We make drive components for industrial robots, with our own machining lines. Robot builders are asking us for a cycloidal reducer for a heavy arm joint, supplied without motor, brake or encoder.

1. We expect to sell 10,000 a year, as a premium product: accuracy and life come before cost.
2. Output is 1,078 N m at 15 rpm for 6,000 hours, with 2,695 N m at starts and 5,390 N m momentarily at an emergency stop. It turns endlessly both ways.
3. The output also carries a 2,940 N m tilting moment and 10.8 kN of thrust, with no other joint bearing.
4. The ratio is 175.29, which is set in the controllers.
5. The customer's motor gives 9 N m continuously and 25 N m at starts. Its shaft enters on the joint axis from the motor side, cut to our length, and has no outer bearing. It ends in a 14-tooth spur pinion: module 1.25, 20 degrees, profile shift +0.4.
6. Backlash at the output is under 1 arcmin.
7. The robot casting takes an 18 mm flange with twelve M10 screws on a 226 mm circle. It locates the unit in a 208 H7 bore on the output side or a 200 H7 bore on the motor side.
8. The arm fits a 182 h7 spigot, its face 67 mm above the flange. It uses three groups of M12 screws, 120 degrees apart: three on a 140 mm circle, 16 degrees apart, and one on 100 in the middle. One 6 mm dowel sits at radius 60.5, 8 degrees from a group's middle.
9. The unit stays within 270 mm diameter, 105 mm height and 20 kg.
10. It works in factory dust and oil mist, with its body up to 60 °C. The customer's parts close both ends and the customer fills the grease; we seal between the turning parts.
11. It must come out of a tight bore without levers, and its bearings must be replaceable.
12. We can call on foundries, forges, presswork, moulding, sintering, gear cutting, heat treatment, turning, milling and grinding. We have no form grinder.

**Design reasoning**

**What the ratio leaves open**

The pinion has 14 teeth and the ratio is 175.29. If the output is the part that carries the gears, its own turn adds one, so the rest must give 174.29, which is 2,440 / 14. 2,440 is 40 x 61, and 61 is prime. So I take a 61-tooth first gear and a cycloid stage of 40 pins. A 122-tooth gear with 20 pins gives the same ratio, but at module 1.25 that gear is over 150 mm across and cannot sit beside the pinion inside this envelope.

At rated load the pinion turns at 15 x 175.29 = 2,630 rpm and the cycloid stage's cranks at 600 rpm. With 80% efficiency assumed, the motor gives 1,078 / 175.29 / 0.8 = 7.7 N m.

**Three cranks round a free centre**

The pinion has no outer bearing. If it drove one crank only, the tooth force of about 0.88 kN would bend the motor's shaft. Three gears at 120 degrees share it at 0.29 kN each, and the side forces cancel. They stand 47 mm from the axis. 14 + 61 divides by three, so three identical gears can all stand at the same angle and still mesh. Over their tips they measure 78 mm, and their centres are 81.4 apart, so they share one plane with 3.4 mm between them. The motor's shaft passes through 40 mm bores; the orbiting discs leave 36.8 of that clear.

Each crank moves the lobed discs through a 1.6 mm orbit. One disc carrying everything would load the main bearings with a rotating force of 1,078 / 0.064 = 16.8 kN, 64 mm being the pitch radius, 40 x 1.6. Two discs half a turn apart cancel that force and leave a couple of 8.4 kN x 15 mm = 126 N m. I take two, each 14.9 thick in a 30 mm ring.

The forty pins are 8 mm on a 170 mm circle. They lie just over half sunk: the seats' mouths are 7.91 wide, so a pin cannot fall inward. The ring's bore is 169, and the orbiting lobes pass it by 0.3 mm. The disc pack therefore drops through the bare ring, and the pins slide in afterwards from the rear.

**Cranks and their bearings**

Each disc passes 539 N m to three cranks at 47 mm, or 3.8 kN each. A third of the pin ring's 8.4 kN adds 2.8 kN at the worst angle, so a roller set sees about 6.6 kN before the pins' radial push is counted. To save the room of bearing rings, 5 mm rollers run directly between a 30 mm eccentric and a 40 mm disc bore. Both surfaces must then be hard, so cranks and discs are carburised 16MnCr5.

Each crank runs in two 32004 X tapered bearings. Their cups are pressed in 0.02 tight, so that they don't shift when the torque reverses. A ground shim and a circlip back each cup; the shims level the cranks in front and set the preload behind.

The gear sits on a 14-tooth spline, 0.01 tight on the flanks. At an emergency stop the spline carries 56 N m, about 67 MPa on its 5.7 mm of engagement if all teeth share.

**Carrying the arm**

Two thin angular contact bearings, 160 x 190 x 16, stand on either side of the pin ring. Back to back, their 40 degree contact lines meet the axis 193 mm apart, so the tilting moment puts 2,940 / 0.193 = 15 kN on each. Face to face the spread would be 101 mm and the load 29 kN. Their outer rings also overlap the pin ends and keep the pins in.

The carrier has three cast posts that reach through windows in the discs to an end plate. The rear cups put half the torque into that plate. At an emergency stop this is 2,695 N m, or 18 kN on each post, which gives about 100 MPa at the post's root over its 38 mm length. Six M10 screws hold the plate at about 37 kN each. At a friction of 0.1, less the bearing preload, they grip 1.15 kN m. Three taper pins take the rest, about 12 kN each, or 225 MPa in shear; so they are hardened.

An aluminium case would save mass. From 20 to 60 °C it would grow about 0.09 mm more than a steel ring at 190 mm, and the press is only 0.04. The case is therefore ductile iron, and carrier and end plate are made of the same.

**Making ten thousand**

The three iron pieces are sand cast, then turned, drilled and ground on their bearing seats. The posts keep their cast flanks, with 1.5 degrees of draft and, as drawn, at least 2.4 mm to the moving discs. Carrier and end plate are ground screwed together and stay a pair, because the cup bores must line up within 0.008.

Discs and cranks are forged, machined, carburised and ground. Gears are turned from bar, broached and hobbed. The 400,000 pins a year are headed from wire, hardened and ground. Washers, shims and the preload spacer are blanked and ground; gear spacers are turned from tube.

Without a form grinder, I bore the pin seats and lap them true to the ground bearing seats, and lap the hardened discs in pairs. Five pin grades, 0.002 apart, take up what remains. Main bearings, tapered bearings, roller sets, circlips, screws, spring washers, taper pins and the nitrile lip seal are bought.

**Putting it together, and taking it apart**

The front cups, shims, circlips and main bearing go into carrier and case. The cranks, with discs, washers and cones, drop in as one set; then come the pins and the rear outer ring. The main bearings are gauged, and a spacer ground 0.06 over the gap gives about 14 kN of preload. The end plate follows with its taper pins and screws, then the rear cups, the seal and the gears. A dot on each gear and a timing hole in each crank's rear end set the phase. No cables or hoses pass through; the pinion takes the centre.

For service, two M10 threads in the flange jack the unit out of its bore. The taper pins have pulling threads, and three notches in the end plate let the rear bearing ring be pressed off. The front inner ring sits against the carrier's shoulder; with solid iron behind it, it would have to be heated until its 0.04 press lets go, or cut off. So three M6 threads run from the output face through to that ring, and 40 mm screws push it off its 12 mm seat. Stretched by 0.04 on 160, its 56 mm² section grips with about 18 kN; at a friction of 0.15 it slides at 2.8 kN, or 0.9 kN a screw. The arm's face closes the threads, as it does the gear pockets.

**Check against the brief**

- Size: met, 244 mm across and 92.5 high.
- Mass: met by estimate, about 18 kg; to be weighed.
- Ratio: met, 1 + 40 x 61 / 14 = 175.29.
- Endless turning both ways: met; the output has no stops.
- Volume: the blanks suit 10,000 a year; the pace of the lapping is to be tested.
- Interfaces: sizes met. In torsion alone, twelve M10 screws of class 12.9 hold about 7.5 kN m at a friction of 0.15, and the arm's M12 screws about 6.3, against 5.39. At the 0.1 I use for the end plate they would hold only 5.0 and 4.2, so the faces must be dry and the emergency stop is to be tested.
- Motor torque: 7.7 of 9 N m, and 19 of 25 at starts, at the assumed efficiency; to be tested.
- Rated, starting and emergency torque: the sums above count torque alone. The tilting moment puts 15 kN more across the end plate, and the discs' couple adds to it. Posts and taper pins must be worked out with both, against a named grade of iron, before they are shown to hold; gears, cranks, pins, lobes and bearings are to be tested.
- Tilting moment and thrust: 15 kN a bearing from the moment, besides 10.8 kN of thrust and 14 kN of preload; to be confirmed with the bearing supplier's ratings.
- Backlash: 0.65 arcmin as drawn. Lobes give 0.33, rollers 0.15 and the spur mesh 0.17. I estimate 0.9 at the tolerance limits; to be tested.
- Life: to be tested. My estimate for the roller sets with one crank at its position limit is 6,250 hours, which is thin against 6,000: the supplier's rating must confirm it, or the rollers must grow.
- Sealing: one lip seal with a dust lip on the 182 mm carrier; to be tested in dust and oil mist. Nitrile stands about 100 °C, against the body's 60.
- Removal from the bore: met, by the jacking threads.
- Replaceable bearings: met for main bearings and cups; the rear main bearing's inner ring comes off through the notches, the front one by its three push-off threads. The pins push the rear outer ring off, the front one is pressed out through their empty seats, and the cups' bores run through. A way to pull the crank cones, close over the discs, is still to be worked out; the roller sets come off only after them.
- Cost: not costed.

The weak spot is the lapping. I expect boring to place the seats within about 0.02, and they need 0.005. If first articles miss that, backlash and life both suffer, and seats and lobes must go to a form grinder; whether to buy one or send the work out is still to be asked. I have not worked out torsional stiffness, which is due before release. The iron is also thin between the M12 threads and the gear pockets: 2.6 mm, and 1.6 at the countersinks. Its strength under the screws' pull has to be calculated; if it falls short, the threads must reach deeper, below the pocket floors.

design.py (build123d, millimetres) builds the pieces and their assembly, and ends with product, the parts list, where each made piece names the folder of its shop programs. Its other words: bodies: what moves as one, the first standing still; joins: how the copies of a body hold; joints: a tree, each at 0 in the pose drawn; flexible: thin and springy; loops: pins that close a linkage; couples: gears, screws, belts and cables; order: each copy with the way it comes from, and how far; show: about six seconds of the product at work; stands: false if it is held, hung or bolted down; mounted: what a wall, door or bench holds; part_of: the larger machine; carries: the load of its use; yearly: how many are made in a year; spec: the ratings, loads, sizes and flows of such a product; tolerances: datums, sizes and fits that matter, by piece.

FILE: design.py
"""Two-stage cycloidal reducer for a robot joint: 1078 N m, ratio 1 + 40 x 61 / 14 = 175.29.

The motor's 14-tooth pinion, which is no part of the unit, turns three spur gears. Their cranks
make two lobed discs orbit in a ring of pins, and the carrier creeps round by one pin a crank turn.
"""
from math import acos, cos, degrees, pi, radians, sin, tan

from build123d import *


# Heights count from the plane between the two discs.
HEIGHT = 92.5
BACK_Z = -38  # the end plate's back face
FACE_Z = BACK_Z + HEIGHT  # the output face
EDGE = 0.5  # usual chamfer
LEAD_IN = 1  # chamfer where a bearing goes on

# Cycloid stage
PINS = 40
LOBES = PINS - 1
PIN_CIRCLE_D = 170
PIN_SEAT_D, PIN_PLAY = 8, 0.005  # the pins turn in their seats
# The pins come in five grades, 0.002 apart. Case and pair of discs are measured over pins, and the grade is read off
# before assembly, with 0.003 allowed for the outer rings' stretch of the case. The middle grade is drawn
PIN_D, PIN_L, PIN_EDGE = PIN_SEAT_D - PIN_PLAY, 29.9, 0.5
SEAT_PITCH_LIMIT, LOBE_PITCH_LIMIT, DISC_OVAL_LIMIT = 0.005, 0.003, 0.003  # whole bands, at final inspection
CRANK_PLACE_LIMIT = 0.008  # position zone of cup bores, disc raceways and eccentrics
THROW = 1.6  # shortening factor 0.753
RING_W = 30  # width of the pin ring
RING_BORE = 169
# Backlash at the output as drawn: lobes 0.33 + rollers 0.15 + spur gears and pinion 0.17 = 0.65 arcmin; 0.9 at the limits.
PIN_CORRECTION, CIRCLE_CORRECTION = -0.03, -0.05  # 0.003 on the flanks, 0.02 at tip and root
FORM_PIN_R = (PIN_D - PIN_PLAY) / 2 + PIN_CORRECTION  # a loaded pin lies back in its seat
FORM_CIRCLE_R = PIN_CIRCLE_D / 2 + CIRCLE_CORRECTION
LOBE_TURN = 360 / LOBES / 4  # a quarter pitch off the bores: turned over, the disc is its own partner
DISC_T, LOBE_EDGE = 14.9, 0.3  # the chamfer leads the pins in
WINDOW_GAP = THROW + 2.4  # round each post, which is cast within 1.5
GREASE_D, GREASE_R, GREASE_ANGLE = 6.6, 66, 24  # grease passages beside the crank bores
CRANKS, CRANK_R = 3, 47
CENTRE_BORE = 40  # the way of the motor's pinion shaft

# Main bearings: angular contact, back to back
MAIN_BORE, MAIN_D, MAIN_W = 160, 190, 16
MAIN_RING_W, MAIN_LIP = 12, 9  # each ring's width and the height of its thrust face
BALLS, BALL_D, CONTACT_ANGLE = 48, 9.525, 40
HUB_PRESS, SEAT_PRESS = 0.04, 0.04  # n5 hubs, N5 seats
HUB_D, SEAT_D = MAIN_BORE + HUB_PRESS, MAIN_D - SEAT_PRESS
SHOULDER_Z = RING_W / 2 + MAIN_W
# The bearings are gauged as fitted: both outer rings and the front inner ring pressed home, the rear inner ring on an
# expanding mandrel set to its own hub's size. The spacer is ground 0.06 over the gap that they leave, for 14 kN of
# preload: 1 to 1.85, as each bearing may be 0.25 narrow (ISO 492)
SPACER_BORE, SPACER_D, SPACER_T = 161, 176, 1.2

# Crank bearings: tapered 32004 X (ISO 355) at the ends, caged rollers on the eccentrics
TAPER_BORE, TAPER_D, TAPER_W, CUP_W = 20, 42, 15, 12
CUP_PRESS = 0.02  # the cups sit without play when the torque reverses
CUP_BORE = TAPER_D - CUP_PRESS
CUP_SMALL_D, CUP_ANGLE = 32.8, 14
TAPER_ROLLERS, TAPER_ROLLER_D, TAPER_ROLLER_L, TAPER_ROLLER_ANGLE = 16, 4.6, 9.5, 2
DISC_BORE, ROLLERS, ROLLER_D, ROLLER_L, CAGE_W = 40, 19, 5, 12.8, 14.8
ROLLER_PLAY = 0.002  # held by the rollers' grade
ECCENTRIC_D = DISC_BORE - 2 * ROLLER_D - ROLLER_PLAY
WASHER_BORE, WASHER_D, WASHER_T = 20.2, 42, 2  # guides disc and cage, and leaves the grease a way to the rollers
# Shims run from 0.4 to 1.1 in steps of 0.01. The front ones bring the three cranks level within 0.02,
# and the rear ones preload their bearings by 0.02. Each cup is gauged in a ring of its bore's size
SHIM_BORE, SHIM_D, SHIM_T = 35, 41.8, 0.8
CONE_Z = RING_W / 2 + WASHER_T
CUP_Z = CONE_Z + TAPER_W
BORE_CLIP_Z = CUP_Z + SHIM_T
BORE_CLIP_T, BORE_GROOVE_D, BORE_GROOVE_W = 1.75, 44.5, 1.85  # DIN 472, 42

# Case
FLANGE_D, FLANGE_T, FLANGE_EDGE = 244, 18, 1
FLANGE_Z = FACE_Z - 67  # its upper face
BOLTS, BOLT_CIRCLE_D, BOLT_HOLE_D, BOLT_EDGE = 12, 226, 11, 0.3  # ISO 273 for M10
JACKS, JACK_D, JACK_ANGLE = 2, 10, 75  # M10 jacking threads
BAND_D, BAND_H, BAND_BLEND = 208, 15, 0.8  # h7 locating band, blended into the flange
BODY_D = 207.5
RIM_Z, RIM_EDGE = FACE_Z - 15, 0.5
SEAL_D = 200
SEAL_W, SEAL_PRESS, LIP_PRESS = 8, 0.3, 0.5  # width, and squeeze on bore and carrier
SEAL_LEAD, SEAL_LEAD_H = 1.2, 2  # 30 degree lead-in
SPIGOT_D, SPIGOT_H = 200, 6.5  # h7, toward the motor
ORING_GROOVE_D, ORING_GROOVE_W = 197, 2.65  # squeezes the installer's 2 mm O-ring 25%, filled to 79%
ORING_SETBACK = 2  # from the flange, past the lead-in of the mating bore
ORING_Z = FLANGE_Z - FLANGE_T - ORING_SETBACK
CASE_END_Z = FLANGE_Z - FLANGE_T - SPIGOT_H

# Carrier and end plate
CARRIER_D = 182  # h7 spigot and seal track
POCKET_D, POCKET_DEPTH = 80, 17
STEP_D, STEP_DEPTH = 81, 3.5
THROAT_D = 70
OUTPUT_THREAD, OUTPUT_SINK_D = 12, 14  # M12
OUTPUT_THREAD_DEPTH, OUTPUT_DRILL_D, OUTPUT_DRILL_DEPTH = 18, 10.2, 24
OUTPUT_OUTER_R, OUTPUT_INNER_R, OUTPUT_SPREAD = 70, 50, 16
LOCATOR_D, LOCATOR_R, LOCATOR_ANGLE = 6, 60.5, -52  # H7 for an ISO 8734 dowel
LOCATOR_DEPTH = 10
PUSH_D, PUSH_R, PUSH_EDGE = 6, 84.5, 0.3  # M6 threads, through which 40 mm screws push the front inner ring off
WEB_Z = 19  # inner faces of carrier and end plate
POST_TURN = 180 / CRANKS
POST_INNER, POST_OUTER, POST_NOSE, POST_FLANK = 34, 67, 22, 30  # trapezoid: radii, inner width, flank angle
POST_CORNER, POST_ROOT, POST_DRAFT = 5, 3, 1.5
SCREW_D, SCREW_L, SCREW_HEAD_D, SCREW_KEY = 10, 25, 16, 8  # ISO 4762 M10
SCREW_R, SCREW_SPREAD = 55.5, 10
SCREW_THREAD_DEPTH, SCREW_DRILL_D, SCREW_DRILL_DEPTH = 20, 8.5, 25
COUNTERBORE_D, COUNTERBORE_DEPTH = 17, 12
LOCK_BORE, LOCK_T = 10.6, 1.5  # conical spring washer under each head
DOWEL_D, DOWEL_L, DOWEL_TAPER, DOWEL_R = 8, 30, 1 / 50, 42.5  # ISO 8736 taper pins with a pulling thread
DOWEL_DRIVE = 0.4  # past hand-tight: 0.008 of interference, which takes about 8 kN to pull
DOWEL_HRC = 48  # at an emergency stop the pins take the torque that the screws' grip does not
DOWEL_TIP_Z = DOWEL_L / 2 - WEB_Z
DOWEL_DEPTH, DOWEL_DRILL_D, DOWEL_DRILL_DEPTH = 17, 7.7, 19  # in the posts
PLATE_D = 178
NOTCH_W = 14  # three notches in its lip let press pins push spacer and inner ring off
DRILL_POINT, REAM_STOCK, REAM_ROOM = 140, 0.2, 1.5

# Spur gears and crank ends
MODULE, PRESSURE_ANGLE = 1.25, 20
GEAR_TEETH, GEAR_SHIFT = 61, -0.3
# The mating pinion has 14 teeth, shift +0.4, and measures 9.78 to 9.80 over three teeth
GEAR_BACKLASH = 0.04  # 0.05 to 0.075 with that pinion
TIP_EDGE = 0.3  # chamfer at the ends of gear and spline teeth
GEAR_TIP_D = MODULE * (GEAR_TEETH + 2 + 2 * GEAR_SHIFT)
GEAR_ROOT_D = GEAR_TIP_D - 4.5 * MODULE
GEAR_T = 7
GEAR_Z = FACE_Z - 8.5 - GEAR_T  # its underside
RECESS_D, RECESS_DEPTH, RECESS_SLOPE = 40.5, 0.5, 0.5
DOT_D, DOT_R = 1, 13  # timing dot, in line with the upper eccentric
SPLINE_TEETH, SPLINE_SHIFT = 14, 0.8  # JIS D 2001 20 x 14 x 1.25
SPLINE_TIP_D, SPLINE_ROOT_D = 19.75, 17
SPLINE_HUB_MAJOR, SPLINE_HUB_MINOR, SPLINE_PRESS = 20.2, 17.5, 0.01  # a light press on the flanks
SPLINE_LEAD_D, SPLINE_LEAD_H = 20.5, 0.8  # lead-in under the gear
INDEX_D, INDEX_R, INDEX_DEPTH = 3, 6, 3  # H7 timing hole in the crank's rear end, in line with the gear's dot
CRANK_TOP_Z = FACE_Z - 4
JOURNAL_D = TAPER_BORE + 0.02  # n5
RELIEF_D, RELIEF_W = 19, 1  # round grinding relief at each shoulder
WAIST_D, WAIST_W = 24.5, 2  # and between the eccentrics
GEAR_CLIP_T, GEAR_GROOVE_D, GEAR_GROOVE_W = 1.2, 19, 1.3  # DIN 471, 20
HUB_TOP_Z = GEAR_Z + GEAR_T - RECESS_DEPTH
SPLINE_Z = GEAR_Z - 1  # the teeth reach below the gear and centre its spacer
NECK_D, NECK_Z = 16.8, CUP_Z - 2  # a 46 hob rises to the journal's diameter in 8.2, at its chamfer
SLEEVE_BORE, SLEEVE_D, SLEEVE_EDGE = 19.9, 26, 0.3  # spacer between the front cone and the gear
CENTRE_PILOT_D, CENTRE_CONE_D, CENTRE_GUARD_D, CENTRE_DEPTH = 2, 4.25, 6.3, 4.5  # DIN 332 B2

CARRIER_TURN, CRANK_TURN = -104, 103
CASE_TURN = (CRANK_TURN + LOBES * (CARRIER_TURN + LOBE_TURN)) / PINS
GEAR_CLIP_TURNS = (-10, -4, 17)

ON_BASE = (Align.CENTER, Align.CENTER, Align.MIN)
HANGING = (Align.CENTER, Align.CENTER, Align.MAX)
OVER = Rot(180, 0, 0)


def polar(radius, angle):
    return radius * cos(radians(angle)), radius * sin(radians(angle))


PIN_PLACES = [polar(PIN_CIRCLE_D / 2, 360 / PINS * k) for k in range(PINS)]
BOLT_PLACES = [polar(BOLT_CIRCLE_D / 2, 360 / BOLTS * k) for k in range(BOLTS)]
JACK_PLACES = [polar(BOLT_CIRCLE_D / 2, JACK_ANGLE + 360 / JACKS * k) for k in range(JACKS)]
CRANK_ANGLES = [360 / CRANKS * k for k in range(CRANKS)]
POST_ANGLES = [a + POST_TURN for a in CRANK_ANGLES]
CRANK_PLACES = [polar(CRANK_R, a) for a in CRANK_ANGLES]
GREASE_PLACES = [polar(GREASE_R, a + side * GREASE_ANGLE) for a in CRANK_ANGLES for side in (-1, 1)]
SCREW_PLACES = [polar(SCREW_R, a + side * SCREW_SPREAD) for a in POST_ANGLES for side in (-1, 1)]
DOWEL_PLACES = [polar(DOWEL_R, a) for a in POST_ANGLES]
PUSH_PLACES = [polar(PUSH_R, a) for a in POST_ANGLES]
OUTPUT_GROUP = [(OUTPUT_OUTER_R, -OUTPUT_SPREAD), (OUTPUT_INNER_R, 0), (OUTPUT_OUTER_R, 0), (OUTPUT_OUTER_R, OUTPUT_SPREAD)]
OUTPUT_PLACES = [polar(r, a + off) for a in POST_ANGLES for r, off in OUTPUT_GROUP]
LOCATOR_PLACE = polar(LOCATOR_R, LOCATOR_ANGLE)


def half_section(*corners):
    """Half section of a round piece, from corners (diameter, z) or (diameter, z, chamfer)."""
    with BuildSketch(Plane.XZ) as section:
        Polygon(*[(d / 2, z) for d, z, *_ in corners], align=None)
        for d, z, *size in corners:
            if size:
                chamfer(section.vertices().sort_by_distance((d / 2, z))[0], size[0])
    return section.sketch


def blind_hole(d, depth, sink_d, drill_d=None, drill_depth=None):
    """A countersunk hole down from z = 0 that ends in the drill's point; a tapped one is drilled deeper."""
    steps = [(d, -depth)] + ([(drill_d, -depth), (drill_d, -drill_depth)] if drill_d else [])
    tip = steps[-1][1] - steps[-1][0] / 2 / tan(radians(DRILL_POINT / 2))
    with BuildPart() as hole:
        revolve(half_section((0, 0), (sink_d, 0), (d, (d - sink_d) / 2), *steps, (0, tip)), Axis.Z)
    return hole.part


def through_hole(d, low, high, edge):
    """A hole from low to high, chamfered at both mouths."""
    with BuildPart() as hole:
        revolve(half_section((0, low), (d + 2 * edge, low), (d, low + edge),
                             (d, high - edge), (d + 2 * edge, high), (0, high)), Axis.Z)
    return hole.part


def dowel_seat(z):
    """(Diameter, z) of the one taper that runs through the end plate into a post."""
    return DOWEL_D + (DOWEL_TIP_Z - DOWEL_DRIVE - z) * DOWEL_TAPER, z


def dowel_hole(mouth_z, end_z):
    """A length of that taper, with a chamfered mouth."""
    with BuildPart() as hole:
        revolve(half_section((0, mouth_z), (dowel_seat(mouth_z)[0] + 2 * EDGE, mouth_z), dowel_seat(mouth_z + EDGE),
                             dowel_seat(end_z), (0, end_z)), Axis.Z)
    return hole.part


def involute_flank(teeth, shift, thinning, root_d, tip_d, steps=12):
    """A tooth's flank from root to tip, each point as (radius, angle from the tooth's middle)."""
    alpha = radians(PRESSURE_ANGLE)
    base_r = MODULE * teeth / 2 * cos(alpha)
    at_base = (pi / 2 + 2 * shift * tan(alpha) - thinning / MODULE) / teeth + tan(alpha) - alpha
    radii = [(root_d + (tip_d - root_d) * k / steps) / 2 for k in range(steps + 1)]
    return [(r, degrees(at_base - tan(acos(base_r / r)) + acos(base_r / r))) for r in radii]


GEAR_FLANK = involute_flank(GEAR_TEETH, GEAR_SHIFT, GEAR_BACKLASH, GEAR_ROOT_D, GEAR_TIP_D)
SPLINE_FLANK = involute_flank(SPLINE_TEETH, SPLINE_SHIFT, -SPLINE_PRESS, SPLINE_ROOT_D, SPLINE_TIP_D)
SPLINE_HUB_FLANK = involute_flank(SPLINE_TEETH, SPLINE_SHIFT, 0, SPLINE_HUB_MINOR, SPLINE_HUB_MAJOR)


def toothed_outline(teeth, flank, first=0):
    """A gear or spline in plan, with its first tooth at that angle."""
    pitch = 360 / teeth
    (root_r, root_angle), tip_r = flank[0], flank[-1][0]
    rising = [polar(r, -a) for r, a in flank]
    falling = [polar(r, a) for r, a in reversed(flank)]
    with BuildLine() as tooth:
        Spline(*rising)
        ThreePointArc(rising[-1], (tip_r, 0), falling[0])
        Spline(*falling)
        ThreePointArc(falling[-1], polar(root_r, pitch / 2), polar(root_r, pitch - root_angle))
    with BuildSketch() as outline:
        with BuildLine(), PolarLocations(0, teeth, first):
            add(tooth.edges())
        make_face()
    return outline.sketch


def lobe_point(pitches):
    """A point of the disc's rim, so many lobes on from its first root: the pins' trochoid less a pin's radius."""
    t = 2 * pi * pitches / LOBES
    slow, fast = Vector(cos(t), sin(t)), Vector(cos(PINS * t), sin(PINS * t))
    pin = slow * FORM_CIRCLE_R - fast * THROW
    normal = (slow * FORM_CIRCLE_R - fast * THROW * PINS).normalized()
    return (pin - normal * FORM_PIN_R).rotate(Axis.Z, LOBE_TURN)


def post_outline(grow=0):
    """A carrier post at its root, lying along +X; grown, it is the disc's window."""
    far_x, far_y = POST_INNER + POST_OUTER, POST_NOSE / 2 + POST_OUTER * tan(radians(POST_FLANK))
    with BuildSketch() as outline:
        Polygon((POST_INNER, -POST_NOSE / 2), (far_x, -far_y), (far_x, far_y), (POST_INNER, POST_NOSE / 2), align=None)
        Circle(POST_OUTER, mode=Mode.INTERSECT)
        fillet(outline.vertices().filter_by(lambda v: abs(v.Y) > 1), POST_CORNER)
        if grow:
            offset(amount=grow)
    return outline.sketch


def carrier_posts(length):
    # Three posts reach from the carrier's web through the discs; flanks and roots stay as cast
    with BuildPart() as posts:
        with BuildSketch(Plane.XY.offset(WEB_Z)):
            Circle(POST_OUTER + 2 * POST_ROOT)
            Circle(POST_INNER - 2 * POST_ROOT, mode=Mode.SUBTRACT)
        extrude(amount=POST_ROOT)
        with BuildSketch(Plane.XY.offset(WEB_Z)), PolarLocations(0, CRANKS, POST_TURN):
            add(post_outline())
        extrude(amount=-length)
        flanks = posts.faces().filter_by_position(Axis.Z, WEB_Z - length + 1, WEB_Z - 1)
        draft(flanks, Plane((0, 0, WEB_Z), z_dir=(0, 0, -1)), POST_DRAFT)
        flanks = posts.faces().filter_by_position(Axis.Z, WEB_Z - length + 1, WEB_Z - 1)
        fillet(flanks.edges().group_by(Axis.Z)[-1], POST_ROOT)
    return posts.part


def make_case():
    under = FLANGE_Z - FLANGE_T
    groove_z = ORING_Z - ORING_GROOVE_W
    with BuildPart() as case:
        revolve(half_section(
            (SEAT_D, CASE_END_Z, LEAD_IN), (SPIGOT_D, CASE_END_Z, EDGE),
            (SPIGOT_D, groove_z), (ORING_GROOVE_D, groove_z), (ORING_GROOVE_D, ORING_Z), (SPIGOT_D, ORING_Z),
            (SPIGOT_D, under), (FLANGE_D, under, FLANGE_EDGE), (FLANGE_D, FLANGE_Z, FLANGE_EDGE),
            (BAND_D, FLANGE_Z), (BAND_D, FLANGE_Z + BAND_H - EDGE), (BODY_D, FLANGE_Z + BAND_H),
            (BODY_D, RIM_Z, RIM_EDGE), (SEAL_D + 2 * SEAL_LEAD, RIM_Z), (SEAL_D, RIM_Z - SEAL_LEAD_H),
            (SEAL_D, RIM_Z - SEAL_W), (SEAT_D, RIM_Z - SEAL_W, LEAD_IN),
            (SEAT_D, RING_W / 2), (RING_BORE, RING_W / 2), (RING_BORE, -RING_W / 2), (SEAT_D, -RING_W / 2)), Axis.Z)
        fillet(case.edges().filter_by(GeomType.CIRCLE).sort_by_distance((BAND_D / 2, 0, FLANGE_Z))[0], BAND_BLEND)
        with Locations(*PIN_PLACES):
            Cylinder(PIN_SEAT_D / 2, RING_W, mode=Mode.SUBTRACT)
            with Locations((0, 0, -RING_W / 2)):
                Cone(PIN_SEAT_D / 2 + EDGE, 0, PIN_SEAT_D / 2 + EDGE, align=ON_BASE, mode=Mode.SUBTRACT)
        with Locations((0, 0, FLANGE_Z)):
            for d, places in ((BOLT_HOLE_D, BOLT_PLACES), (JACK_D, JACK_PLACES)):
                with Locations(*places):
                    CounterSinkHole(d / 2, d / 2 + BOLT_EDGE, FLANGE_T, 90)
    return case.part


def make_carrier():
    floor_z, ledge_z = FACE_Z - POCKET_DEPTH, FACE_Z - STEP_DEPTH
    with BuildPart() as carrier:
        revolve(half_section(
            (CENTRE_BORE, WEB_Z), (HUB_D, WEB_Z, LEAD_IN), (HUB_D, SHOULDER_Z),
            (CARRIER_D, SHOULDER_Z, EDGE), (CARRIER_D, FACE_Z, EDGE), (STEP_D, FACE_Z), (STEP_D, ledge_z),
            (THROAT_D, ledge_z, LEAD_IN), (THROAT_D, floor_z), (CENTRE_BORE, floor_z, LEAD_IN)), Axis.Z)
        add(carrier_posts(2 * WEB_Z))
        # Gear pockets, and under them the cups' bores with their circlip grooves, whose outer wall takes the preload
        with Locations(*CRANK_PLACES):
            add(through_hole(CUP_BORE, WEB_Z, floor_z, EDGE), mode=Mode.SUBTRACT)
            with Locations((0, 0, FACE_Z)):
                Cylinder(POCKET_D / 2, POCKET_DEPTH, align=HANGING, mode=Mode.SUBTRACT)
            with Locations((0, 0, BORE_CLIP_Z + BORE_CLIP_T)):
                Cylinder(BORE_GROOVE_D / 2, BORE_GROOVE_W, align=HANGING, mode=Mode.SUBTRACT)
        # Output face
        with Locations((0, 0, FACE_Z)):
            with Locations(*OUTPUT_PLACES):
                add(blind_hole(OUTPUT_THREAD, OUTPUT_THREAD_DEPTH, OUTPUT_SINK_D, OUTPUT_DRILL_D, OUTPUT_DRILL_DEPTH),
                    mode=Mode.SUBTRACT)
            with Locations(LOCATOR_PLACE):
                add(blind_hole(LOCATOR_D, LOCATOR_DEPTH, LOCATOR_D + 2 * EDGE, LOCATOR_D - REAM_STOCK, LOCATOR_DEPTH + REAM_ROOM),
                    mode=Mode.SUBTRACT)
        # Push-off threads, from the output face to the front main bearing's inner ring
        with Locations(*PUSH_PLACES):
            add(through_hole(PUSH_D, SHOULDER_Z, FACE_Z, PUSH_EDGE), mode=Mode.SUBTRACT)
        # Post ends
        with Locations((0, 0, -WEB_Z)):
            with Locations(*SCREW_PLACES):
                add(blind_hole(SCREW_D, SCREW_THREAD_DEPTH, SCREW_D + 2 * EDGE, SCREW_DRILL_D, SCREW_DRILL_DEPTH),
                    rotation=(180, 0, 0), mode=Mode.SUBTRACT)
            with Locations(*DOWEL_PLACES):
                add(blind_hole(DOWEL_DRILL_D, DOWEL_DRILL_DEPTH, DOWEL_D), rotation=(180, 0, 0), mode=Mode.SUBTRACT)
        with Locations(*DOWEL_PLACES):
            add(dowel_hole(-WEB_Z, DOWEL_DEPTH - WEB_Z), mode=Mode.SUBTRACT)
    return carrier.part


def make_end_plate():
    # Closes the carrier behind the discs and preloads the main bearings. The two are ground as one and stay a pair
    lip_z = -SHOULDER_Z - SPACER_T
    with BuildPart() as plate:
        revolve(half_section(
            (CENTRE_BORE, BACK_Z, LEAD_IN), (PLATE_D, BACK_Z, EDGE), (PLATE_D, lip_z, EDGE),
            (HUB_D, lip_z), (HUB_D, -WEB_Z, LEAD_IN), (CENTRE_BORE, -WEB_Z, EDGE)), Axis.Z)
        with Locations(*CRANK_PLACES):
            add(through_hole(CUP_BORE, BACK_Z, -WEB_Z, EDGE), mode=Mode.SUBTRACT)
            with Locations((0, 0, -BORE_CLIP_Z - BORE_CLIP_T)):
                Cylinder(BORE_GROOVE_D / 2, BORE_GROOVE_W, align=ON_BASE, mode=Mode.SUBTRACT)
        with Locations(*DOWEL_PLACES):
            add(dowel_hole(BACK_Z, -WEB_Z), mode=Mode.SUBTRACT)
        with BuildSketch(Plane.XY.offset(BACK_Z)), PolarLocations(SPACER_BORE / 2 + NOTCH_W, CRANKS, POST_TURN):
            SlotOverall(2 * NOTCH_W, NOTCH_W)
        extrude(amount=lip_z - BACK_Z, mode=Mode.SUBTRACT)
        with Locations(*[Pos(x, y, BACK_Z) * OVER for x, y in SCREW_PLACES]):
            CounterBoreHole(BOLT_HOLE_D / 2, COUNTERBORE_D / 2, COUNTERBORE_DEPTH)
    return plate.part


def make_cycloid_disc():
    # The two discs of a unit are finished together after hardening and stay a pair.
    steps = 32
    with BuildLine() as lobe:
        Spline(*[lobe_point(k / steps - 0.5) for k in range(steps + 1)])
    with BuildPart() as disc:
        with BuildSketch():
            with BuildLine(), PolarLocations(0, LOBES):
                add(lobe.edges())
            make_face()
            with PolarLocations(0, CRANKS, POST_TURN):
                add(post_outline(WINDOW_GAP), mode=Mode.SUBTRACT)
            with Locations(*GREASE_PLACES):
                Circle(GREASE_D / 2, mode=Mode.SUBTRACT)
        extrude(amount=DISC_T / 2, both=True)
        chamfer(disc.edges().filter_by(GeomType.BSPLINE), LOBE_EDGE)
        add(through_hole(CENTRE_BORE, -DISC_T / 2, DISC_T / 2, EDGE), mode=Mode.SUBTRACT)
        with Locations(*CRANK_PLACES):
            add(through_hole(DISC_BORE, -DISC_T / 2, DISC_T / 2, EDGE), mode=Mode.SUBTRACT)
    return disc.part


def make_crankshaft():
    guard = (CENTRE_GUARD_D - CENTRE_CONE_D) / 2 / tan(radians(60))
    cone = guard + (CENTRE_CONE_D - CENTRE_PILOT_D) / 2 / tan(radians(30))
    point = CENTRE_DEPTH + CENTRE_PILOT_D / 2 / tan(radians(59))
    with BuildPart() as crank:
        revolve(half_section((0, -CUP_Z), (JOURNAL_D, -CUP_Z, EDGE), (JOURNAL_D, NECK_Z, EDGE), (NECK_D, NECK_Z),
                             (NECK_D, SPLINE_Z), (0, SPLINE_Z)), Axis.Z)
        # Two eccentrics, half a turn apart, are the rollers' inner raceways
        with Locations((THROW, 0, RING_W / 4), (-THROW, 0, -RING_W / 4)):
            Cylinder(ECCENTRIC_D / 2, RING_W / 2)
        rims = crank.edges().filter_by(GeomType.CIRCLE).group_by(SortBy.RADIUS)[-1].group_by(Axis.Z)
        chamfer(rims[0] + rims[-1], EDGE)
        with BuildSketch(Plane.XZ):
            for d, width, z in ((WAIST_D, WAIST_W, 0), *[(RELIEF_D, RELIEF_W, way * (RING_W + RELIEF_W) / 2) for way in (1, -1)]):
                with Locations(((d + ECCENTRIC_D) / 2, z)):
                    SlotOverall(ECCENTRIC_D, width)
        revolve(axis=Axis.Z, mode=Mode.SUBTRACT)
        with BuildSketch(Plane.XY.offset(SPLINE_Z)):
            add(toothed_outline(SPLINE_TEETH, SPLINE_FLANK))
        extrude(amount=CRANK_TOP_Z - SPLINE_Z)
        revolve(half_section((SPLINE_TIP_D - 2 * TIP_EDGE, CRANK_TOP_Z), (SPLINE_TIP_D + 2 * TIP_EDGE, CRANK_TOP_Z),
                             (SPLINE_TIP_D + 2 * TIP_EDGE, CRANK_TOP_Z - 2 * TIP_EDGE)), Axis.Z, mode=Mode.SUBTRACT)
        # The timing hole marks the upper eccentric and the spline tooth in line with it
        with Locations((INDEX_R, 0, -CUP_Z)):
            add(blind_hole(INDEX_D, INDEX_DEPTH, INDEX_D + 2 * TIP_EDGE), rotation=(180, 0, 0), mode=Mode.SUBTRACT)
        # Circlip groove above the gear
        with BuildSketch(Plane.XY.offset(HUB_TOP_Z)):
            Circle(SPLINE_TIP_D)
            Circle(GEAR_GROOVE_D / 2, mode=Mode.SUBTRACT)
        extrude(amount=GEAR_GROOVE_W, mode=Mode.SUBTRACT)
        for end, way in ((CRANK_TOP_Z, -1), (-CUP_Z, 1)):
            centre = ((0, 0), (CENTRE_GUARD_D, 0), (CENTRE_CONE_D, guard), (CENTRE_PILOT_D, cone),
                      (CENTRE_PILOT_D, CENTRE_DEPTH), (0, point))
            revolve(half_section(*[(d, end + way * depth) for d, depth in centre]), Axis.Z, mode=Mode.SUBTRACT)
    return crank.part


def make_spur_gear():
    with BuildPart() as gear:
        revolve(half_section((0, SPLINE_LEAD_H), (SPLINE_ROOT_D, SPLINE_LEAD_H), (SPLINE_LEAD_D, 0),
                             (GEAR_TIP_D, 0, TIP_EDGE), (GEAR_TIP_D, GEAR_T, TIP_EDGE), (0, GEAR_T)), Axis.Z)
        with BuildSketch():
            add(toothed_outline(GEAR_TEETH, GEAR_FLANK, 180 / GEAR_TEETH))
            add(toothed_outline(SPLINE_TEETH, SPLINE_HUB_FLANK), mode=Mode.SUBTRACT)
        extrude(amount=GEAR_T, mode=Mode.INTERSECT)
        with Locations((0, 0, GEAR_T)):
            Cone(RECESS_D / 2 - RECESS_SLOPE, RECESS_D / 2, RECESS_DEPTH, align=HANGING, mode=Mode.SUBTRACT)
        with Locations((DOT_R, 0, GEAR_T - RECESS_DEPTH)):
            Cone(0, DOT_D / 2, DOT_D / 2, align=HANGING, mode=Mode.SUBTRACT)
    return gear.part


def flat_ring(bore, d, thickness):
    with BuildPart() as ring:
        with BuildSketch():
            Circle(d / 2)
            Circle(bore / 2, mode=Mode.SUBTRACT)
        extrude(amount=thickness)
    return ring.part


def make_ring_pin():
    with BuildPart() as pin:
        Cylinder(PIN_D / 2, PIN_L, align=ON_BASE)
        chamfer(pin.edges().filter_by(GeomType.CIRCLE), PIN_EDGE)
    return pin.part


def make_crank_washer():
    return flat_ring(WASHER_BORE, WASHER_D, WASHER_T)


def make_crank_shim():
    return flat_ring(SHIM_BORE, SHIM_D, SHIM_T)


def make_gear_spacer():
    length = GEAR_Z - CUP_Z
    with BuildPart() as spacer:
        Cylinder(SLEEVE_D / 2, length, align=ON_BASE)
        add(through_hole(SLEEVE_BORE, 0, length, SLEEVE_EDGE), mode=Mode.SUBTRACT)
    return spacer.part


def make_preload_spacer():
    return flat_ring(SPACER_BORE, SPACER_D, SPACER_T)


# Bought parts

def main_ring_section(side):
    """A main bearing's outer (1) or inner (-1) ring; the outer ring's thrust face lies on z = 0."""
    ball, wall = BALL_D / 2, (MAIN_D - MAIN_BORE) / 4
    back, front, lip = -MAIN_W / 2, MAIN_RING_W - MAIN_W / 2, wall - MAIN_LIP
    with BuildSketch(Plane.XZ) as section:
        with Locations(((MAIN_D + MAIN_BORE) / 4, MAIN_W / 2)):
            corners = ((lip, back), (wall - LEAD_IN, back), (wall, back + LEAD_IN), (wall, front),
                       (ball + EDGE, front), (ball, 0), (0, -ball), (lip, -ball - EDGE))
            Polygon(*[(side * r, side * z) for r, z in corners], align=None)
            Circle(ball, mode=Mode.SUBTRACT)
    return section.sketch


def make_main_bearing_outer():
    with BuildPart() as ring:
        revolve(main_ring_section(1), Axis.Z)
    return ring.part


def make_main_bearing_inner():
    """The inner ring with the balls and their conical cage."""
    pitch_r, cage_t, cage_lean, bedding = (MAIN_D + MAIN_BORE) / 4, 1.5, 90 - CONTACT_ANGLE, 0.05
    with BuildPart() as ring:
        revolve(main_ring_section(-1), Axis.Z)
        with BuildSketch(Plane.XZ):
            with Locations((pitch_r, MAIN_W / 2)):
                Rectangle(BALL_D + 2, cage_t, rotation=cage_lean)
        revolve(axis=Axis.Z)
        with Locations((0, 0, MAIN_W / 2)), PolarLocations(pitch_r, BALLS, 180 / BALLS):
            with Locations(Rot(0, -cage_lean, 0) * Pos(0, 0, bedding)):
                Sphere(BALL_D / 2 + bedding)
    return ring.part


def make_taper_cup():
    """Its thick face lies at z = TAPER_W."""
    front = TAPER_W - CUP_W
    with BuildPart() as cup:
        revolve(half_section((CUP_SMALL_D + 2 * CUP_W * tan(radians(CUP_ANGLE)), front), (TAPER_D, front, EDGE),
                             (TAPER_D, TAPER_W, EDGE), (CUP_SMALL_D, TAPER_W)), Axis.Z)
    return cup.part


def make_taper_cone():
    """The cone with its rollers and cage; its thick face lies on z = 0."""
    small_end = 1.6  # from the cup's thick face, along its raceway
    roller = (Pos(CUP_SMALL_D / 2, 0, TAPER_W) * Rot(0, -CUP_ANGLE, 0) * Pos(0, 0, -small_end)
              * Rot(0, TAPER_ROLLER_ANGLE, 0) * Pos(-TAPER_ROLLER_D / 2, 0, 0))
    large_r = TAPER_ROLLER_D / 2 + TAPER_ROLLER_L * tan(radians(TAPER_ROLLER_ANGLE))
    with BuildPart() as cone:
        revolve(half_section((TAPER_BORE, 0, EDGE), (31, 0), (31, 3.2), (28.3, 2.9), (24.6, 12.8), (26, 13),
                             (26, TAPER_W), (TAPER_BORE, TAPER_W, EDGE)), Axis.Z)
        with BuildSketch(Plane(roller * Plane.XZ.location)):
            with Locations((0.8, -TAPER_ROLLER_L / 2)):
                Rectangle(0.7, TAPER_ROLLER_L + 2.4)
        revolve(axis=Axis.Z)
        with PolarLocations(0, TAPER_ROLLERS, 180 / TAPER_ROLLERS), Locations(roller):
            Cone(large_r, TAPER_ROLLER_D / 2, TAPER_ROLLER_L, align=HANGING)
    return cone.part


def make_roller_set():
    pitch_d = ECCENTRIC_D + ROLLER_D
    with BuildPart() as rollers:
        with BuildSketch():
            Circle(pitch_d / 2 + 1.5)
            Circle(pitch_d / 2, mode=Mode.SUBTRACT)
        extrude(amount=CAGE_W / 2, both=True)
        with PolarLocations(pitch_d / 2, ROLLERS):
            Cylinder(ROLLER_D / 2, ROLLER_L)
    return rollers.part


def make_gear_circlip():
    """DIN 471 as it sits in its groove, open toward +X."""
    back, offcentre, lug_r, lug_w, lug_angle, eye_r, eye_d = 2.6, 0.6, 13.5, 3.8, 16, 11.8, 2
    inner = GEAR_GROOVE_D / 2
    with BuildPart() as clip:
        with BuildSketch() as plan:
            with Locations((-offcentre, 0)):
                Circle(inner + back - offcentre)
            Polygon((0, 0), polar(2 * lug_r, -lug_angle), polar(2 * lug_r, lug_angle), align=None, mode=Mode.SUBTRACT)
            with Locations(Rot(0, 0, lug_angle), Rot(0, 0, -lug_angle)):
                Rectangle(lug_r, lug_w, align=(Align.MIN, Align.CENTER))
            Circle(inner, mode=Mode.SUBTRACT)
            fillet(plan.vertices().filter_by(lambda v: v.X > 0 and abs(v.Y) > lug_w), 1.4)
            with Locations(polar(eye_r, lug_angle), polar(eye_r, -lug_angle)):
                Circle(eye_d / 2, mode=Mode.SUBTRACT)
        extrude(amount=GEAR_CLIP_T)
    return clip.part


def make_bore_circlip():
    """DIN 472 as it sits in its groove, open toward +X."""
    back, offcentre, lug_h, lug_w, lug_angle, eye_d = 4.1, 0.9, 5.9, 5, 22, 2.5
    outer = BORE_GROOVE_D / 2
    with BuildPart() as clip:
        with BuildSketch():
            Circle(outer)
            with Locations((offcentre, 0)):
                Circle(outer - back + offcentre, mode=Mode.SUBTRACT)
            Polygon((0, 0), polar(2 * outer, -lug_angle), polar(2 * outer, lug_angle), align=None, mode=Mode.SUBTRACT)
            with Locations(Rot(0, 0, lug_angle), Rot(0, 0, -lug_angle)):
                with Locations((outer, 0)):
                    SlotOverall(2 * lug_h, lug_w)
                with Locations((outer - lug_h + lug_w / 2, 0)):
                    Circle(eye_d / 2, mode=Mode.SUBTRACT)
            Circle(outer, mode=Mode.INTERSECT)
        extrude(amount=BORE_CLIP_T)
    return clip.part


def make_oil_seal():
    """Lip and garter spring toward the grease at z = 0, dust lip and closed back outward."""
    outside, lip, heel = SEAL_D + SEAL_PRESS, CARRIER_D - LIP_PRESS, CARRIER_D + 6
    shell, lip_z, spring_r = 1.8, 2.2, 1
    with BuildPart() as seal:
        revolve(half_section(
            (SEAL_D - 2 * shell, 0), (outside, 0, EDGE), (outside, SEAL_W, EDGE), (heel, SEAL_W, EDGE),
            (heel, SEAL_W - 1.2), (heel - 2, SEAL_W - 1.6), (lip, SEAL_W - 1), (lip, SEAL_W - 1.6),
            (heel - 3, SEAL_W - 3.2), (lip, lip_z), (lip, lip_z - 0.5), (heel - 4, 0.6), (heel, 0.6),
            (heel, SEAL_W - shell - 1), (heel + 2, SEAL_W - shell), (SEAL_D - 2 * shell, SEAL_W - shell)), Axis.Z)
        with Locations((0, 0, lip_z)):
            Torus(heel / 2 + 0.3, spring_r)
    return seal.part


def make_carrier_screw():
    with BuildPart() as screw:
        revolve(half_section((0, -SCREW_L), (SCREW_D, -SCREW_L, 0.6), (SCREW_D, 0), (SCREW_HEAD_D, 0),
                             (SCREW_HEAD_D, SCREW_D, 1), (0, SCREW_D)), Axis.Z)
        with BuildSketch(Plane.XY.offset(SCREW_D)):
            RegularPolygon(SCREW_KEY / 2, 6, major_radius=False)
        extrude(amount=-5.5, mode=Mode.SUBTRACT)
    return screw.part


def make_dowel():
    """ISO 8736 taper pin, with its M5 pulling thread in the thick end at z = 0."""
    thread, thread_depth, drill_d, drill_depth = 5, 8, 4.2, 12
    with BuildPart() as dowel:
        revolve(half_section((0, 0), (DOWEL_D + DOWEL_L * DOWEL_TAPER, 0, EDGE), (DOWEL_D, DOWEL_L, EDGE), (0, DOWEL_L)), Axis.Z)
        add(blind_hole(thread, thread_depth, thread + EDGE, drill_d, drill_depth), rotation=(180, 0, 0), mode=Mode.SUBTRACT)
    return dowel.part


def make_spring_washer():
    return flat_ring(LOCK_BORE, SCREW_HEAD_D, LOCK_T)  # pressed flat, as it sits; 1.9 high when free

# Places: the unit lies on its end plate. Front is the output side, rear the motor side.
MIDDLE = Pos(0, 0, -BACK_Z)
SIDES = (Location(), OVER)
IN_CASE = MIDDLE * Rot(0, 0, CASE_TURN)
IN_CARRIER = MIDDLE * Rot(0, 0, CARRIER_TURN)
BORES = [IN_CARRIER * Rot(0, 0, a) * Pos(CRANK_R, 0, 0) for a in CRANK_ANGLES]
SHAFTS = [Pos(bore.position) * Rot(0, 0, CRANK_TURN) for bore in BORES]
ORBIT = Vector(polar(THROW, CRANK_TURN))

if __name__ == "__main__":
    disc, crankshaft, spur_gear, ring_pin = make_cycloid_disc(), make_crankshaft(), make_spur_gear(), make_ring_pin()
    washer, shim, screw, dowel = make_crank_washer(), make_crank_shim(), make_carrier_screw(), make_dowel()
    outer_ring, inner_ring = make_main_bearing_outer(), make_main_bearing_inner()
    cup, cone, roller_set, gear_spacer = make_taper_cup(), make_taper_cone(), make_roller_set(), make_gear_spacer()
    gear_clip, bore_clip, spring_washer = make_gear_circlip(), make_bore_circlip(), make_spring_washer()
    assembly = Compound(children=[
        IN_CASE * make_case(),  # Case-1
        *[IN_CASE * Pos(x, y, -PIN_L / 2) * ring_pin for x, y in PIN_PLACES],  # Ring pin
        *[IN_CASE * side * Pos(0, 0, RING_W / 2) * outer_ring for side in SIDES],  # Main bearing outer
        IN_CASE * Pos(0, 0, RIM_Z - SEAL_W) * make_oil_seal(),  # Oil seal-1
        IN_CARRIER * make_carrier(),  # Carrier-1
        IN_CARRIER * make_end_plate(),  # End plate-1
        *[IN_CARRIER * side * Pos(0, 0, RING_W / 2) * inner_ring for side in SIDES],  # Main bearing inner
        IN_CARRIER * OVER * Pos(0, 0, SHOULDER_Z) * make_preload_spacer(),  # Preload spacer-1
        *[IN_CARRIER * Pos(x, y, BACK_Z + COUNTERBORE_DEPTH) * OVER * spring_washer for x, y in SCREW_PLACES],  # Spring washer
        *[IN_CARRIER * Pos(x, y, BACK_Z + COUNTERBORE_DEPTH - LOCK_T) * OVER * screw for x, y in SCREW_PLACES],  # Carrier screw
        *[IN_CARRIER * Pos(x, y, DOWEL_TIP_Z - DOWEL_L) * dowel for x, y in DOWEL_PLACES],  # Dowel
        *[bore * side * Pos(0, 0, CONE_Z) * cup for side in SIDES for bore in BORES],  # Taper cup
        *[bore * side * Pos(0, 0, CUP_Z) * shim for side in SIDES for bore in BORES],  # Crank shim
        *[bore * side * Pos(0, 0, BORE_CLIP_Z) * bore_clip for side in SIDES for bore in BORES],  # Bore circlip
        *[shaft * crankshaft for shaft in SHAFTS],  # Crankshaft
        *[shaft * Pos(way * THROW, 0, way * RING_W / 4) * roller_set for way in (1, -1) for shaft in SHAFTS],  # Roller set
        *[shaft * side * Pos(0, 0, RING_W / 2) * washer for side in SIDES for shaft in SHAFTS],  # Crank washer
        *[shaft * side * Pos(0, 0, CONE_Z) * cone for side in SIDES for shaft in SHAFTS],  # Taper cone
        *[shaft * Pos(0, 0, GEAR_Z) * spur_gear for shaft in SHAFTS],  # Spur gear
        *[shaft * Pos(0, 0, HUB_TOP_Z) * Rot(0, 0, turn - CRANK_TURN) * gear_clip for shaft, turn in zip(SHAFTS, GEAR_CLIP_TURNS)],  # Gear circlip
        *[shaft * Pos(0, 0, CUP_Z) * gear_spacer for shaft in SHAFTS],  # Gear spacer
        Pos(ORBIT) * IN_CARRIER * Pos(0, 0, RING_W / 4) * disc,  # Cycloid disc-1
        Pos(-ORBIT) * IN_CARRIER * OVER * Pos(0, 0, RING_W / 4) * disc,  # Cycloid disc-2
    ])


def copies(name, numbers):
    return [f"{name}-{n}" for n in numbers]


FRONT, REAR, BOTH = (1, 2, 3), (4, 5, 6), range(1, 7)
UP, DOWN = [0, 0, 1], [0, 0, -1]
RATED_TORQUE, TILTING_MOMENT, THRUST = 1078, 2940, 10780  # N m, N m, N
RING_PINS = copies("Ring pin", range(1, PINS + 1))
ROOT_PIN = RING_PINS[round((CRANK_TURN - CASE_TURN) * PINS / 360)]
# Main bearings, roller sets and seal are of the kinds sold for such reducers, in sizes of no ISO series
MAIN_BEARING = f"angular contact ball bearing {MAIN_BORE}x{MAIN_D}x{MAIN_W}, {CONTACT_ANGLE} deg"
TAPER_BEARING = f"tapered roller bearing 32004X {TAPER_BORE}x{TAPER_D}x{TAPER_W}"
GEAR_STEEL = "case-hardening steel 16MnCr5"

product = {
    "name": "Cycloidal robot joint reducer, 1078 N m, ratio 175.29",
    "yearly": 10000,
    "part_of": "industrial robot",
    "pieces": {
        "Case": {"folder": "case", "material": "ductile iron", "finish": "blackened steel"},
        "Carrier": {"folder": "carrier", "material": "ductile iron", "finish": "bright steel", "threads": [
            {"male": False, "d": SCREW_D, "pitch": 1.5, "from": [x, y, -WEB_Z], "to": [x, y, SCREW_THREAD_DEPTH - WEB_Z]}
            for x, y in SCREW_PLACES]},
        "End plate": {"folder": "end_plate", "material": "ductile iron", "finish": "steel"},
        "Cycloid disc": {"folder": "cycloid_disc", "material": GEAR_STEEL, "finish": "steel"},
        "Crankshaft": {"folder": "crankshaft", "material": GEAR_STEEL, "finish": "steel"},
        "Spur gear": {"folder": "spur_gear", "material": GEAR_STEEL, "finish": "matt grey steel"},
        "Ring pin": {"folder": "ring_pin", "material": "bearing steel 100Cr6", "finish": "steel"},
        "Crank washer": {"folder": "crank_washer", "material": "steel C45", "finish": "steel"},
        "Crank shim": {"folder": "crank_shim", "material": "spring steel", "finish": "steel"},
        "Gear spacer": {"folder": "gear_spacer", "material": "steel C45", "finish": "steel"},
        "Preload spacer": {"folder": "preload_spacer", "material": "steel C45", "finish": "steel"},
        "Main bearing outer": {"bought": MAIN_BEARING, "material": "bearing steel 100Cr6", "finish": "steel"},
        "Main bearing inner": {"bought": MAIN_BEARING, "material": "bearing steel 100Cr6", "finish": "steel"},
        "Taper cup": {"bought": TAPER_BEARING, "material": "bearing steel 100Cr6", "finish": "steel", "grams": 35},
        "Taper cone": {"bought": TAPER_BEARING, "material": "bearing steel 100Cr6", "finish": "steel", "grams": 62},
        "Roller set": {"bought": f"needle roller bearing, roller and cage assembly K30x40x15, {ROLLERS} rollers {ROLLER_D}x{ROLLER_L}",
                       "material": "bearing steel 100Cr6", "finish": "steel", "grams": 44},
        "Gear circlip": {"bought": "circlip DIN 471 20x1.2", "material": "spring steel", "finish": "blackened steel",
                         "flexible": True, "grams": 1.4},
        "Bore circlip": {"bought": "circlip DIN 472 42x1.75", "material": "spring steel", "finish": "blackened steel",
                         "flexible": True, "grams": 5.5},
        "Oil seal": {"bought": f"radial shaft seal TC {CARRIER_D}x{SEAL_D}x{SEAL_W} NBR", "material": "rubber NBR",
                     "finish": "black rubber", "grams": 70},
        "Carrier screw": {"bought": f"ISO4762 M{SCREW_D}x{SCREW_L}", "finish": "blackened steel"},  # class 12.9, 74 N m
        "Spring washer": {"bought": f"conical spring washer for M{SCREW_D} socket screws, {LOCK_BORE}x{SCREW_HEAD_D}x{LOCK_T}",
                          "material": "spring steel", "finish": "blackened steel", "grams": 1.3},
        "Dowel": {"bought": f"taper pin with internal thread {DOWEL_D}x{DOWEL_L}, sizes of ISO 8736 A, hardened {DOWEL_HRC} HRC",
                  "material": "steel C45", "finish": "steel", "grams": 11},
    },
    # The ring pins also turn in their seats, and balls, rollers and cages run at their own speeds
    "bodies": {
        "case": ["Case-1", "Oil seal-1", *copies("Main bearing outer", (1, 2)), *RING_PINS],
        "carrier": ["Carrier-1", "End plate-1", "Preload spacer-1", *copies("Main bearing inner", (1, 2)),
                    *copies("Carrier screw", BOTH), *copies("Dowel", FRONT), *copies("Taper cup", BOTH),
                    *copies("Spring washer", BOTH), *copies("Bore circlip", BOTH), *copies("Crank shim", BOTH)],
        **{f"crank {n}": [f"Crankshaft-{n}", f"Spur gear-{n}", f"Gear spacer-{n}", f"Gear circlip-{n}",
                          *[c for name in ("Roller set", "Crank washer", "Taper cone")
                            for c in copies(name, (n, n + CRANKS))]] for n in FRONT},
        "front disc": ["Cycloid disc-1"],
        "rear disc": ["Cycloid disc-2"],
    },
    "joins": [
        ["Oil seal-1", "Case-1", "press"],
        *[[ring, "Case-1", "press"] for ring in copies("Main bearing outer", (1, 2))],
        ["Main bearing inner-1", "Carrier-1", "press"],
        ["Main bearing inner-2", "End plate-1", "press"],
        *[[pin, half, "press"] for pin in copies("Dowel", FRONT) for half in ("Carrier-1", "End plate-1")],
        *[[ring, "Carrier-1", "press"] for ring in copies("Taper cup", FRONT)],
        *[[ring, "End plate-1", "press"] for ring in copies("Taper cup", REAR)],
        # The circlips are sprung in with pliers
        *[[clip, "Carrier-1", "snap"] for clip in copies("Bore circlip", FRONT)],
        *[[clip, "End plate-1", "snap"] for clip in copies("Bore circlip", REAR)],
        *[[ring, f"Crankshaft-{n}", "press"] for n in FRONT for ring in copies("Taper cone", (n, n + CRANKS))],
        *[[f"Spur gear-{n}", f"Crankshaft-{n}", "press"] for n in FRONT],
        *[[f"Gear circlip-{n}", f"Crankshaft-{n}", "snap"] for n in FRONT],
    ],
    # Each disc rides on all three eccentrics alike; the first is its hinge and the others are loops
    "joints": [
        {"name": "output", "type": "hinge", "on": "case", "moves": "carrier", "at": MIDDLE.position, "axis": UP},
        *[{"name": f"crank {n}", "type": "hinge", "on": "carrier", "moves": f"crank {n}", "at": shaft.position, "axis": UP}
          for n, shaft in zip(FRONT, SHAFTS)],
        *[{"name": name, "type": "hinge", "on": "crank 1", "moves": name,
           "at": (SHAFTS[0] * Pos(way * THROW, 0, way * RING_W / 4)).position, "axis": UP}
          for name, way in (("front disc", 1), ("rear disc", -1))],
    ],
    "loops": [{"between": [name, f"crank {n}"], "at": (SHAFTS[n - 1] * Pos(way * THROW, 0, way * RING_W / 4)).position, "axis": UP}
              for name, way in (("front disc", 1), ("rear disc", -1)) for n in (2, 3)],
    "couples": [{"follows": "output", "drive": "crank 1", "ratio": -1 / PINS, "between": ["Cycloid disc-1", ROOT_PIN]}],
    "order": [
        {"put": ["Carrier-1"]},
        {"put": copies("Bore circlip", FRONT), "from": UP, "travel": 30},
        {"put": copies("Crank shim", FRONT), "from": DOWN, "travel": 60},
        {"put": copies("Taper cup", FRONT), "from": DOWN, "travel": 60},
        {"put": ["Main bearing inner-1"], "from": DOWN, "travel": 60},
        {"group": "pin ring", "steps": [
            {"put": ["Case-1"]},
            {"put": ["Main bearing outer-1"], "from": UP, "travel": 30},
        ]},
        {"put": ["@pin ring"], "from": DOWN, "travel": 70},
        {"group": "crank set", "steps": [
            {"put": copies("Crankshaft", FRONT)},
            {"put": copies("Roller set", FRONT), "from": UP, "travel": 60},
            {"put": copies("Roller set", REAR), "from": DOWN, "travel": 40},
            {"put": ["Cycloid disc-1"], "from": UP, "travel": 60},
            {"put": ["Cycloid disc-2"], "from": DOWN, "travel": 40},
            {"put": copies("Crank washer", FRONT), "from": UP, "travel": 40},
            {"put": copies("Taper cone", FRONT), "from": UP, "travel": 40},
            {"put": copies("Crank washer", REAR), "from": DOWN, "travel": 25},
            {"put": copies("Taper cone", REAR), "from": DOWN, "travel": 25},
        ]},
        {"put": ["@crank set"], "from": DOWN, "travel": 90},
        {"put": RING_PINS, "from": DOWN, "travel": 55},
        {"put": ["Main bearing outer-2"], "from": DOWN, "travel": 25},
        {"group": "rear plate", "steps": [
            {"put": ["End plate-1"]},
            {"put": ["Preload spacer-1"], "from": UP, "travel": 20},
            {"put": ["Main bearing inner-2"], "from": UP, "travel": 20},
        ]},
        {"put": ["@rear plate"], "from": DOWN, "travel": 25},  # plate and post ends degreased
        {"put": copies("Dowel", FRONT), "from": DOWN, "travel": 40},
        {"put": copies("Spring washer", BOTH), "from": DOWN, "travel": 20},
        {"put": copies("Carrier screw", BOTH), "from": DOWN, "travel": 40},
        {"put": copies("Taper cup", REAR), "from": DOWN, "travel": 25},  # pressed to the gauged depth while the cranks turn
        {"put": copies("Crank shim", REAR), "from": DOWN, "travel": 15},
        {"put": copies("Bore circlip", REAR), "from": DOWN, "travel": 15},
        {"put": ["Oil seal-1"], "from": UP, "travel": 30},  # over a tapered fitting sleeve
        {"put": copies("Gear spacer", FRONT), "from": UP, "travel": 25},
        # The cranks stand on three anvils, pegged in their timing holes; each gear is pressed on with its dot over the peg
        {"put": copies("Spur gear", FRONT), "from": UP, "travel": 25},
        {"put": copies("Gear circlip", FRONT), "from": UP, "travel": 15},
    ],
    "tolerances": {
        **{name: {"features": [{"at": [x, y, z], "size": "JS5", "position": CRANK_PLACE_LIMIT} for x, y in CRANK_PLACES]}
           for name, z in (("Carrier", CUP_Z - CUP_W / 2), ("End plate", CUP_W / 2 - CUP_Z), ("Cycloid disc", 0))},
        "Crankshaft": {"features": [{"at": [way * (THROW + ECCENTRIC_D / 2), 0, way * RING_W / 4], "size": "js5",
                                     "position": CRANK_PLACE_LIMIT} for way in (1, -1)]},
        "together": [["Carrier", "End plate"]],
    },
    "show": [{"move": {"crank 1": -180 * PINS}, "seconds": 6, "steady": True}],
    "stands": False,  # in use the flange is bolted to the robot
    "mounted": ["Case-1"],
    "carries": [{"on": ["Carrier-1"], "newtons": THRUST}],
    "spec": {
        "size": [FLANGE_D, FLANGE_D, HEIGHT],
        "grams": 17400,
        "mates": [["Case-1", f"PCD {BOLT_CIRCLE_D}"], ["Carrier-1", f"M{OUTPUT_THREAD}"], ["Carrier-1", f"PCD {2 * OUTPUT_OUTER_R}"]],
        "loads": [{"joint": "output", "newton_metres": RATED_TORQUE},
                  {"on": "Carrier-1", "newtons": THRUST, "way": DOWN, "at": [1000 * TILTING_MOMENT / THRUST, 0, HEIGHT]}],
        "work": [{"drive": "crank 1", "by": "motor", "out": "output", "travel": 360 / PINS,
                  "newtons": 1000 * RATED_TORQUE, "rated": 1000 * RATED_TORQUE / PINS / 0.8}],
    },
}
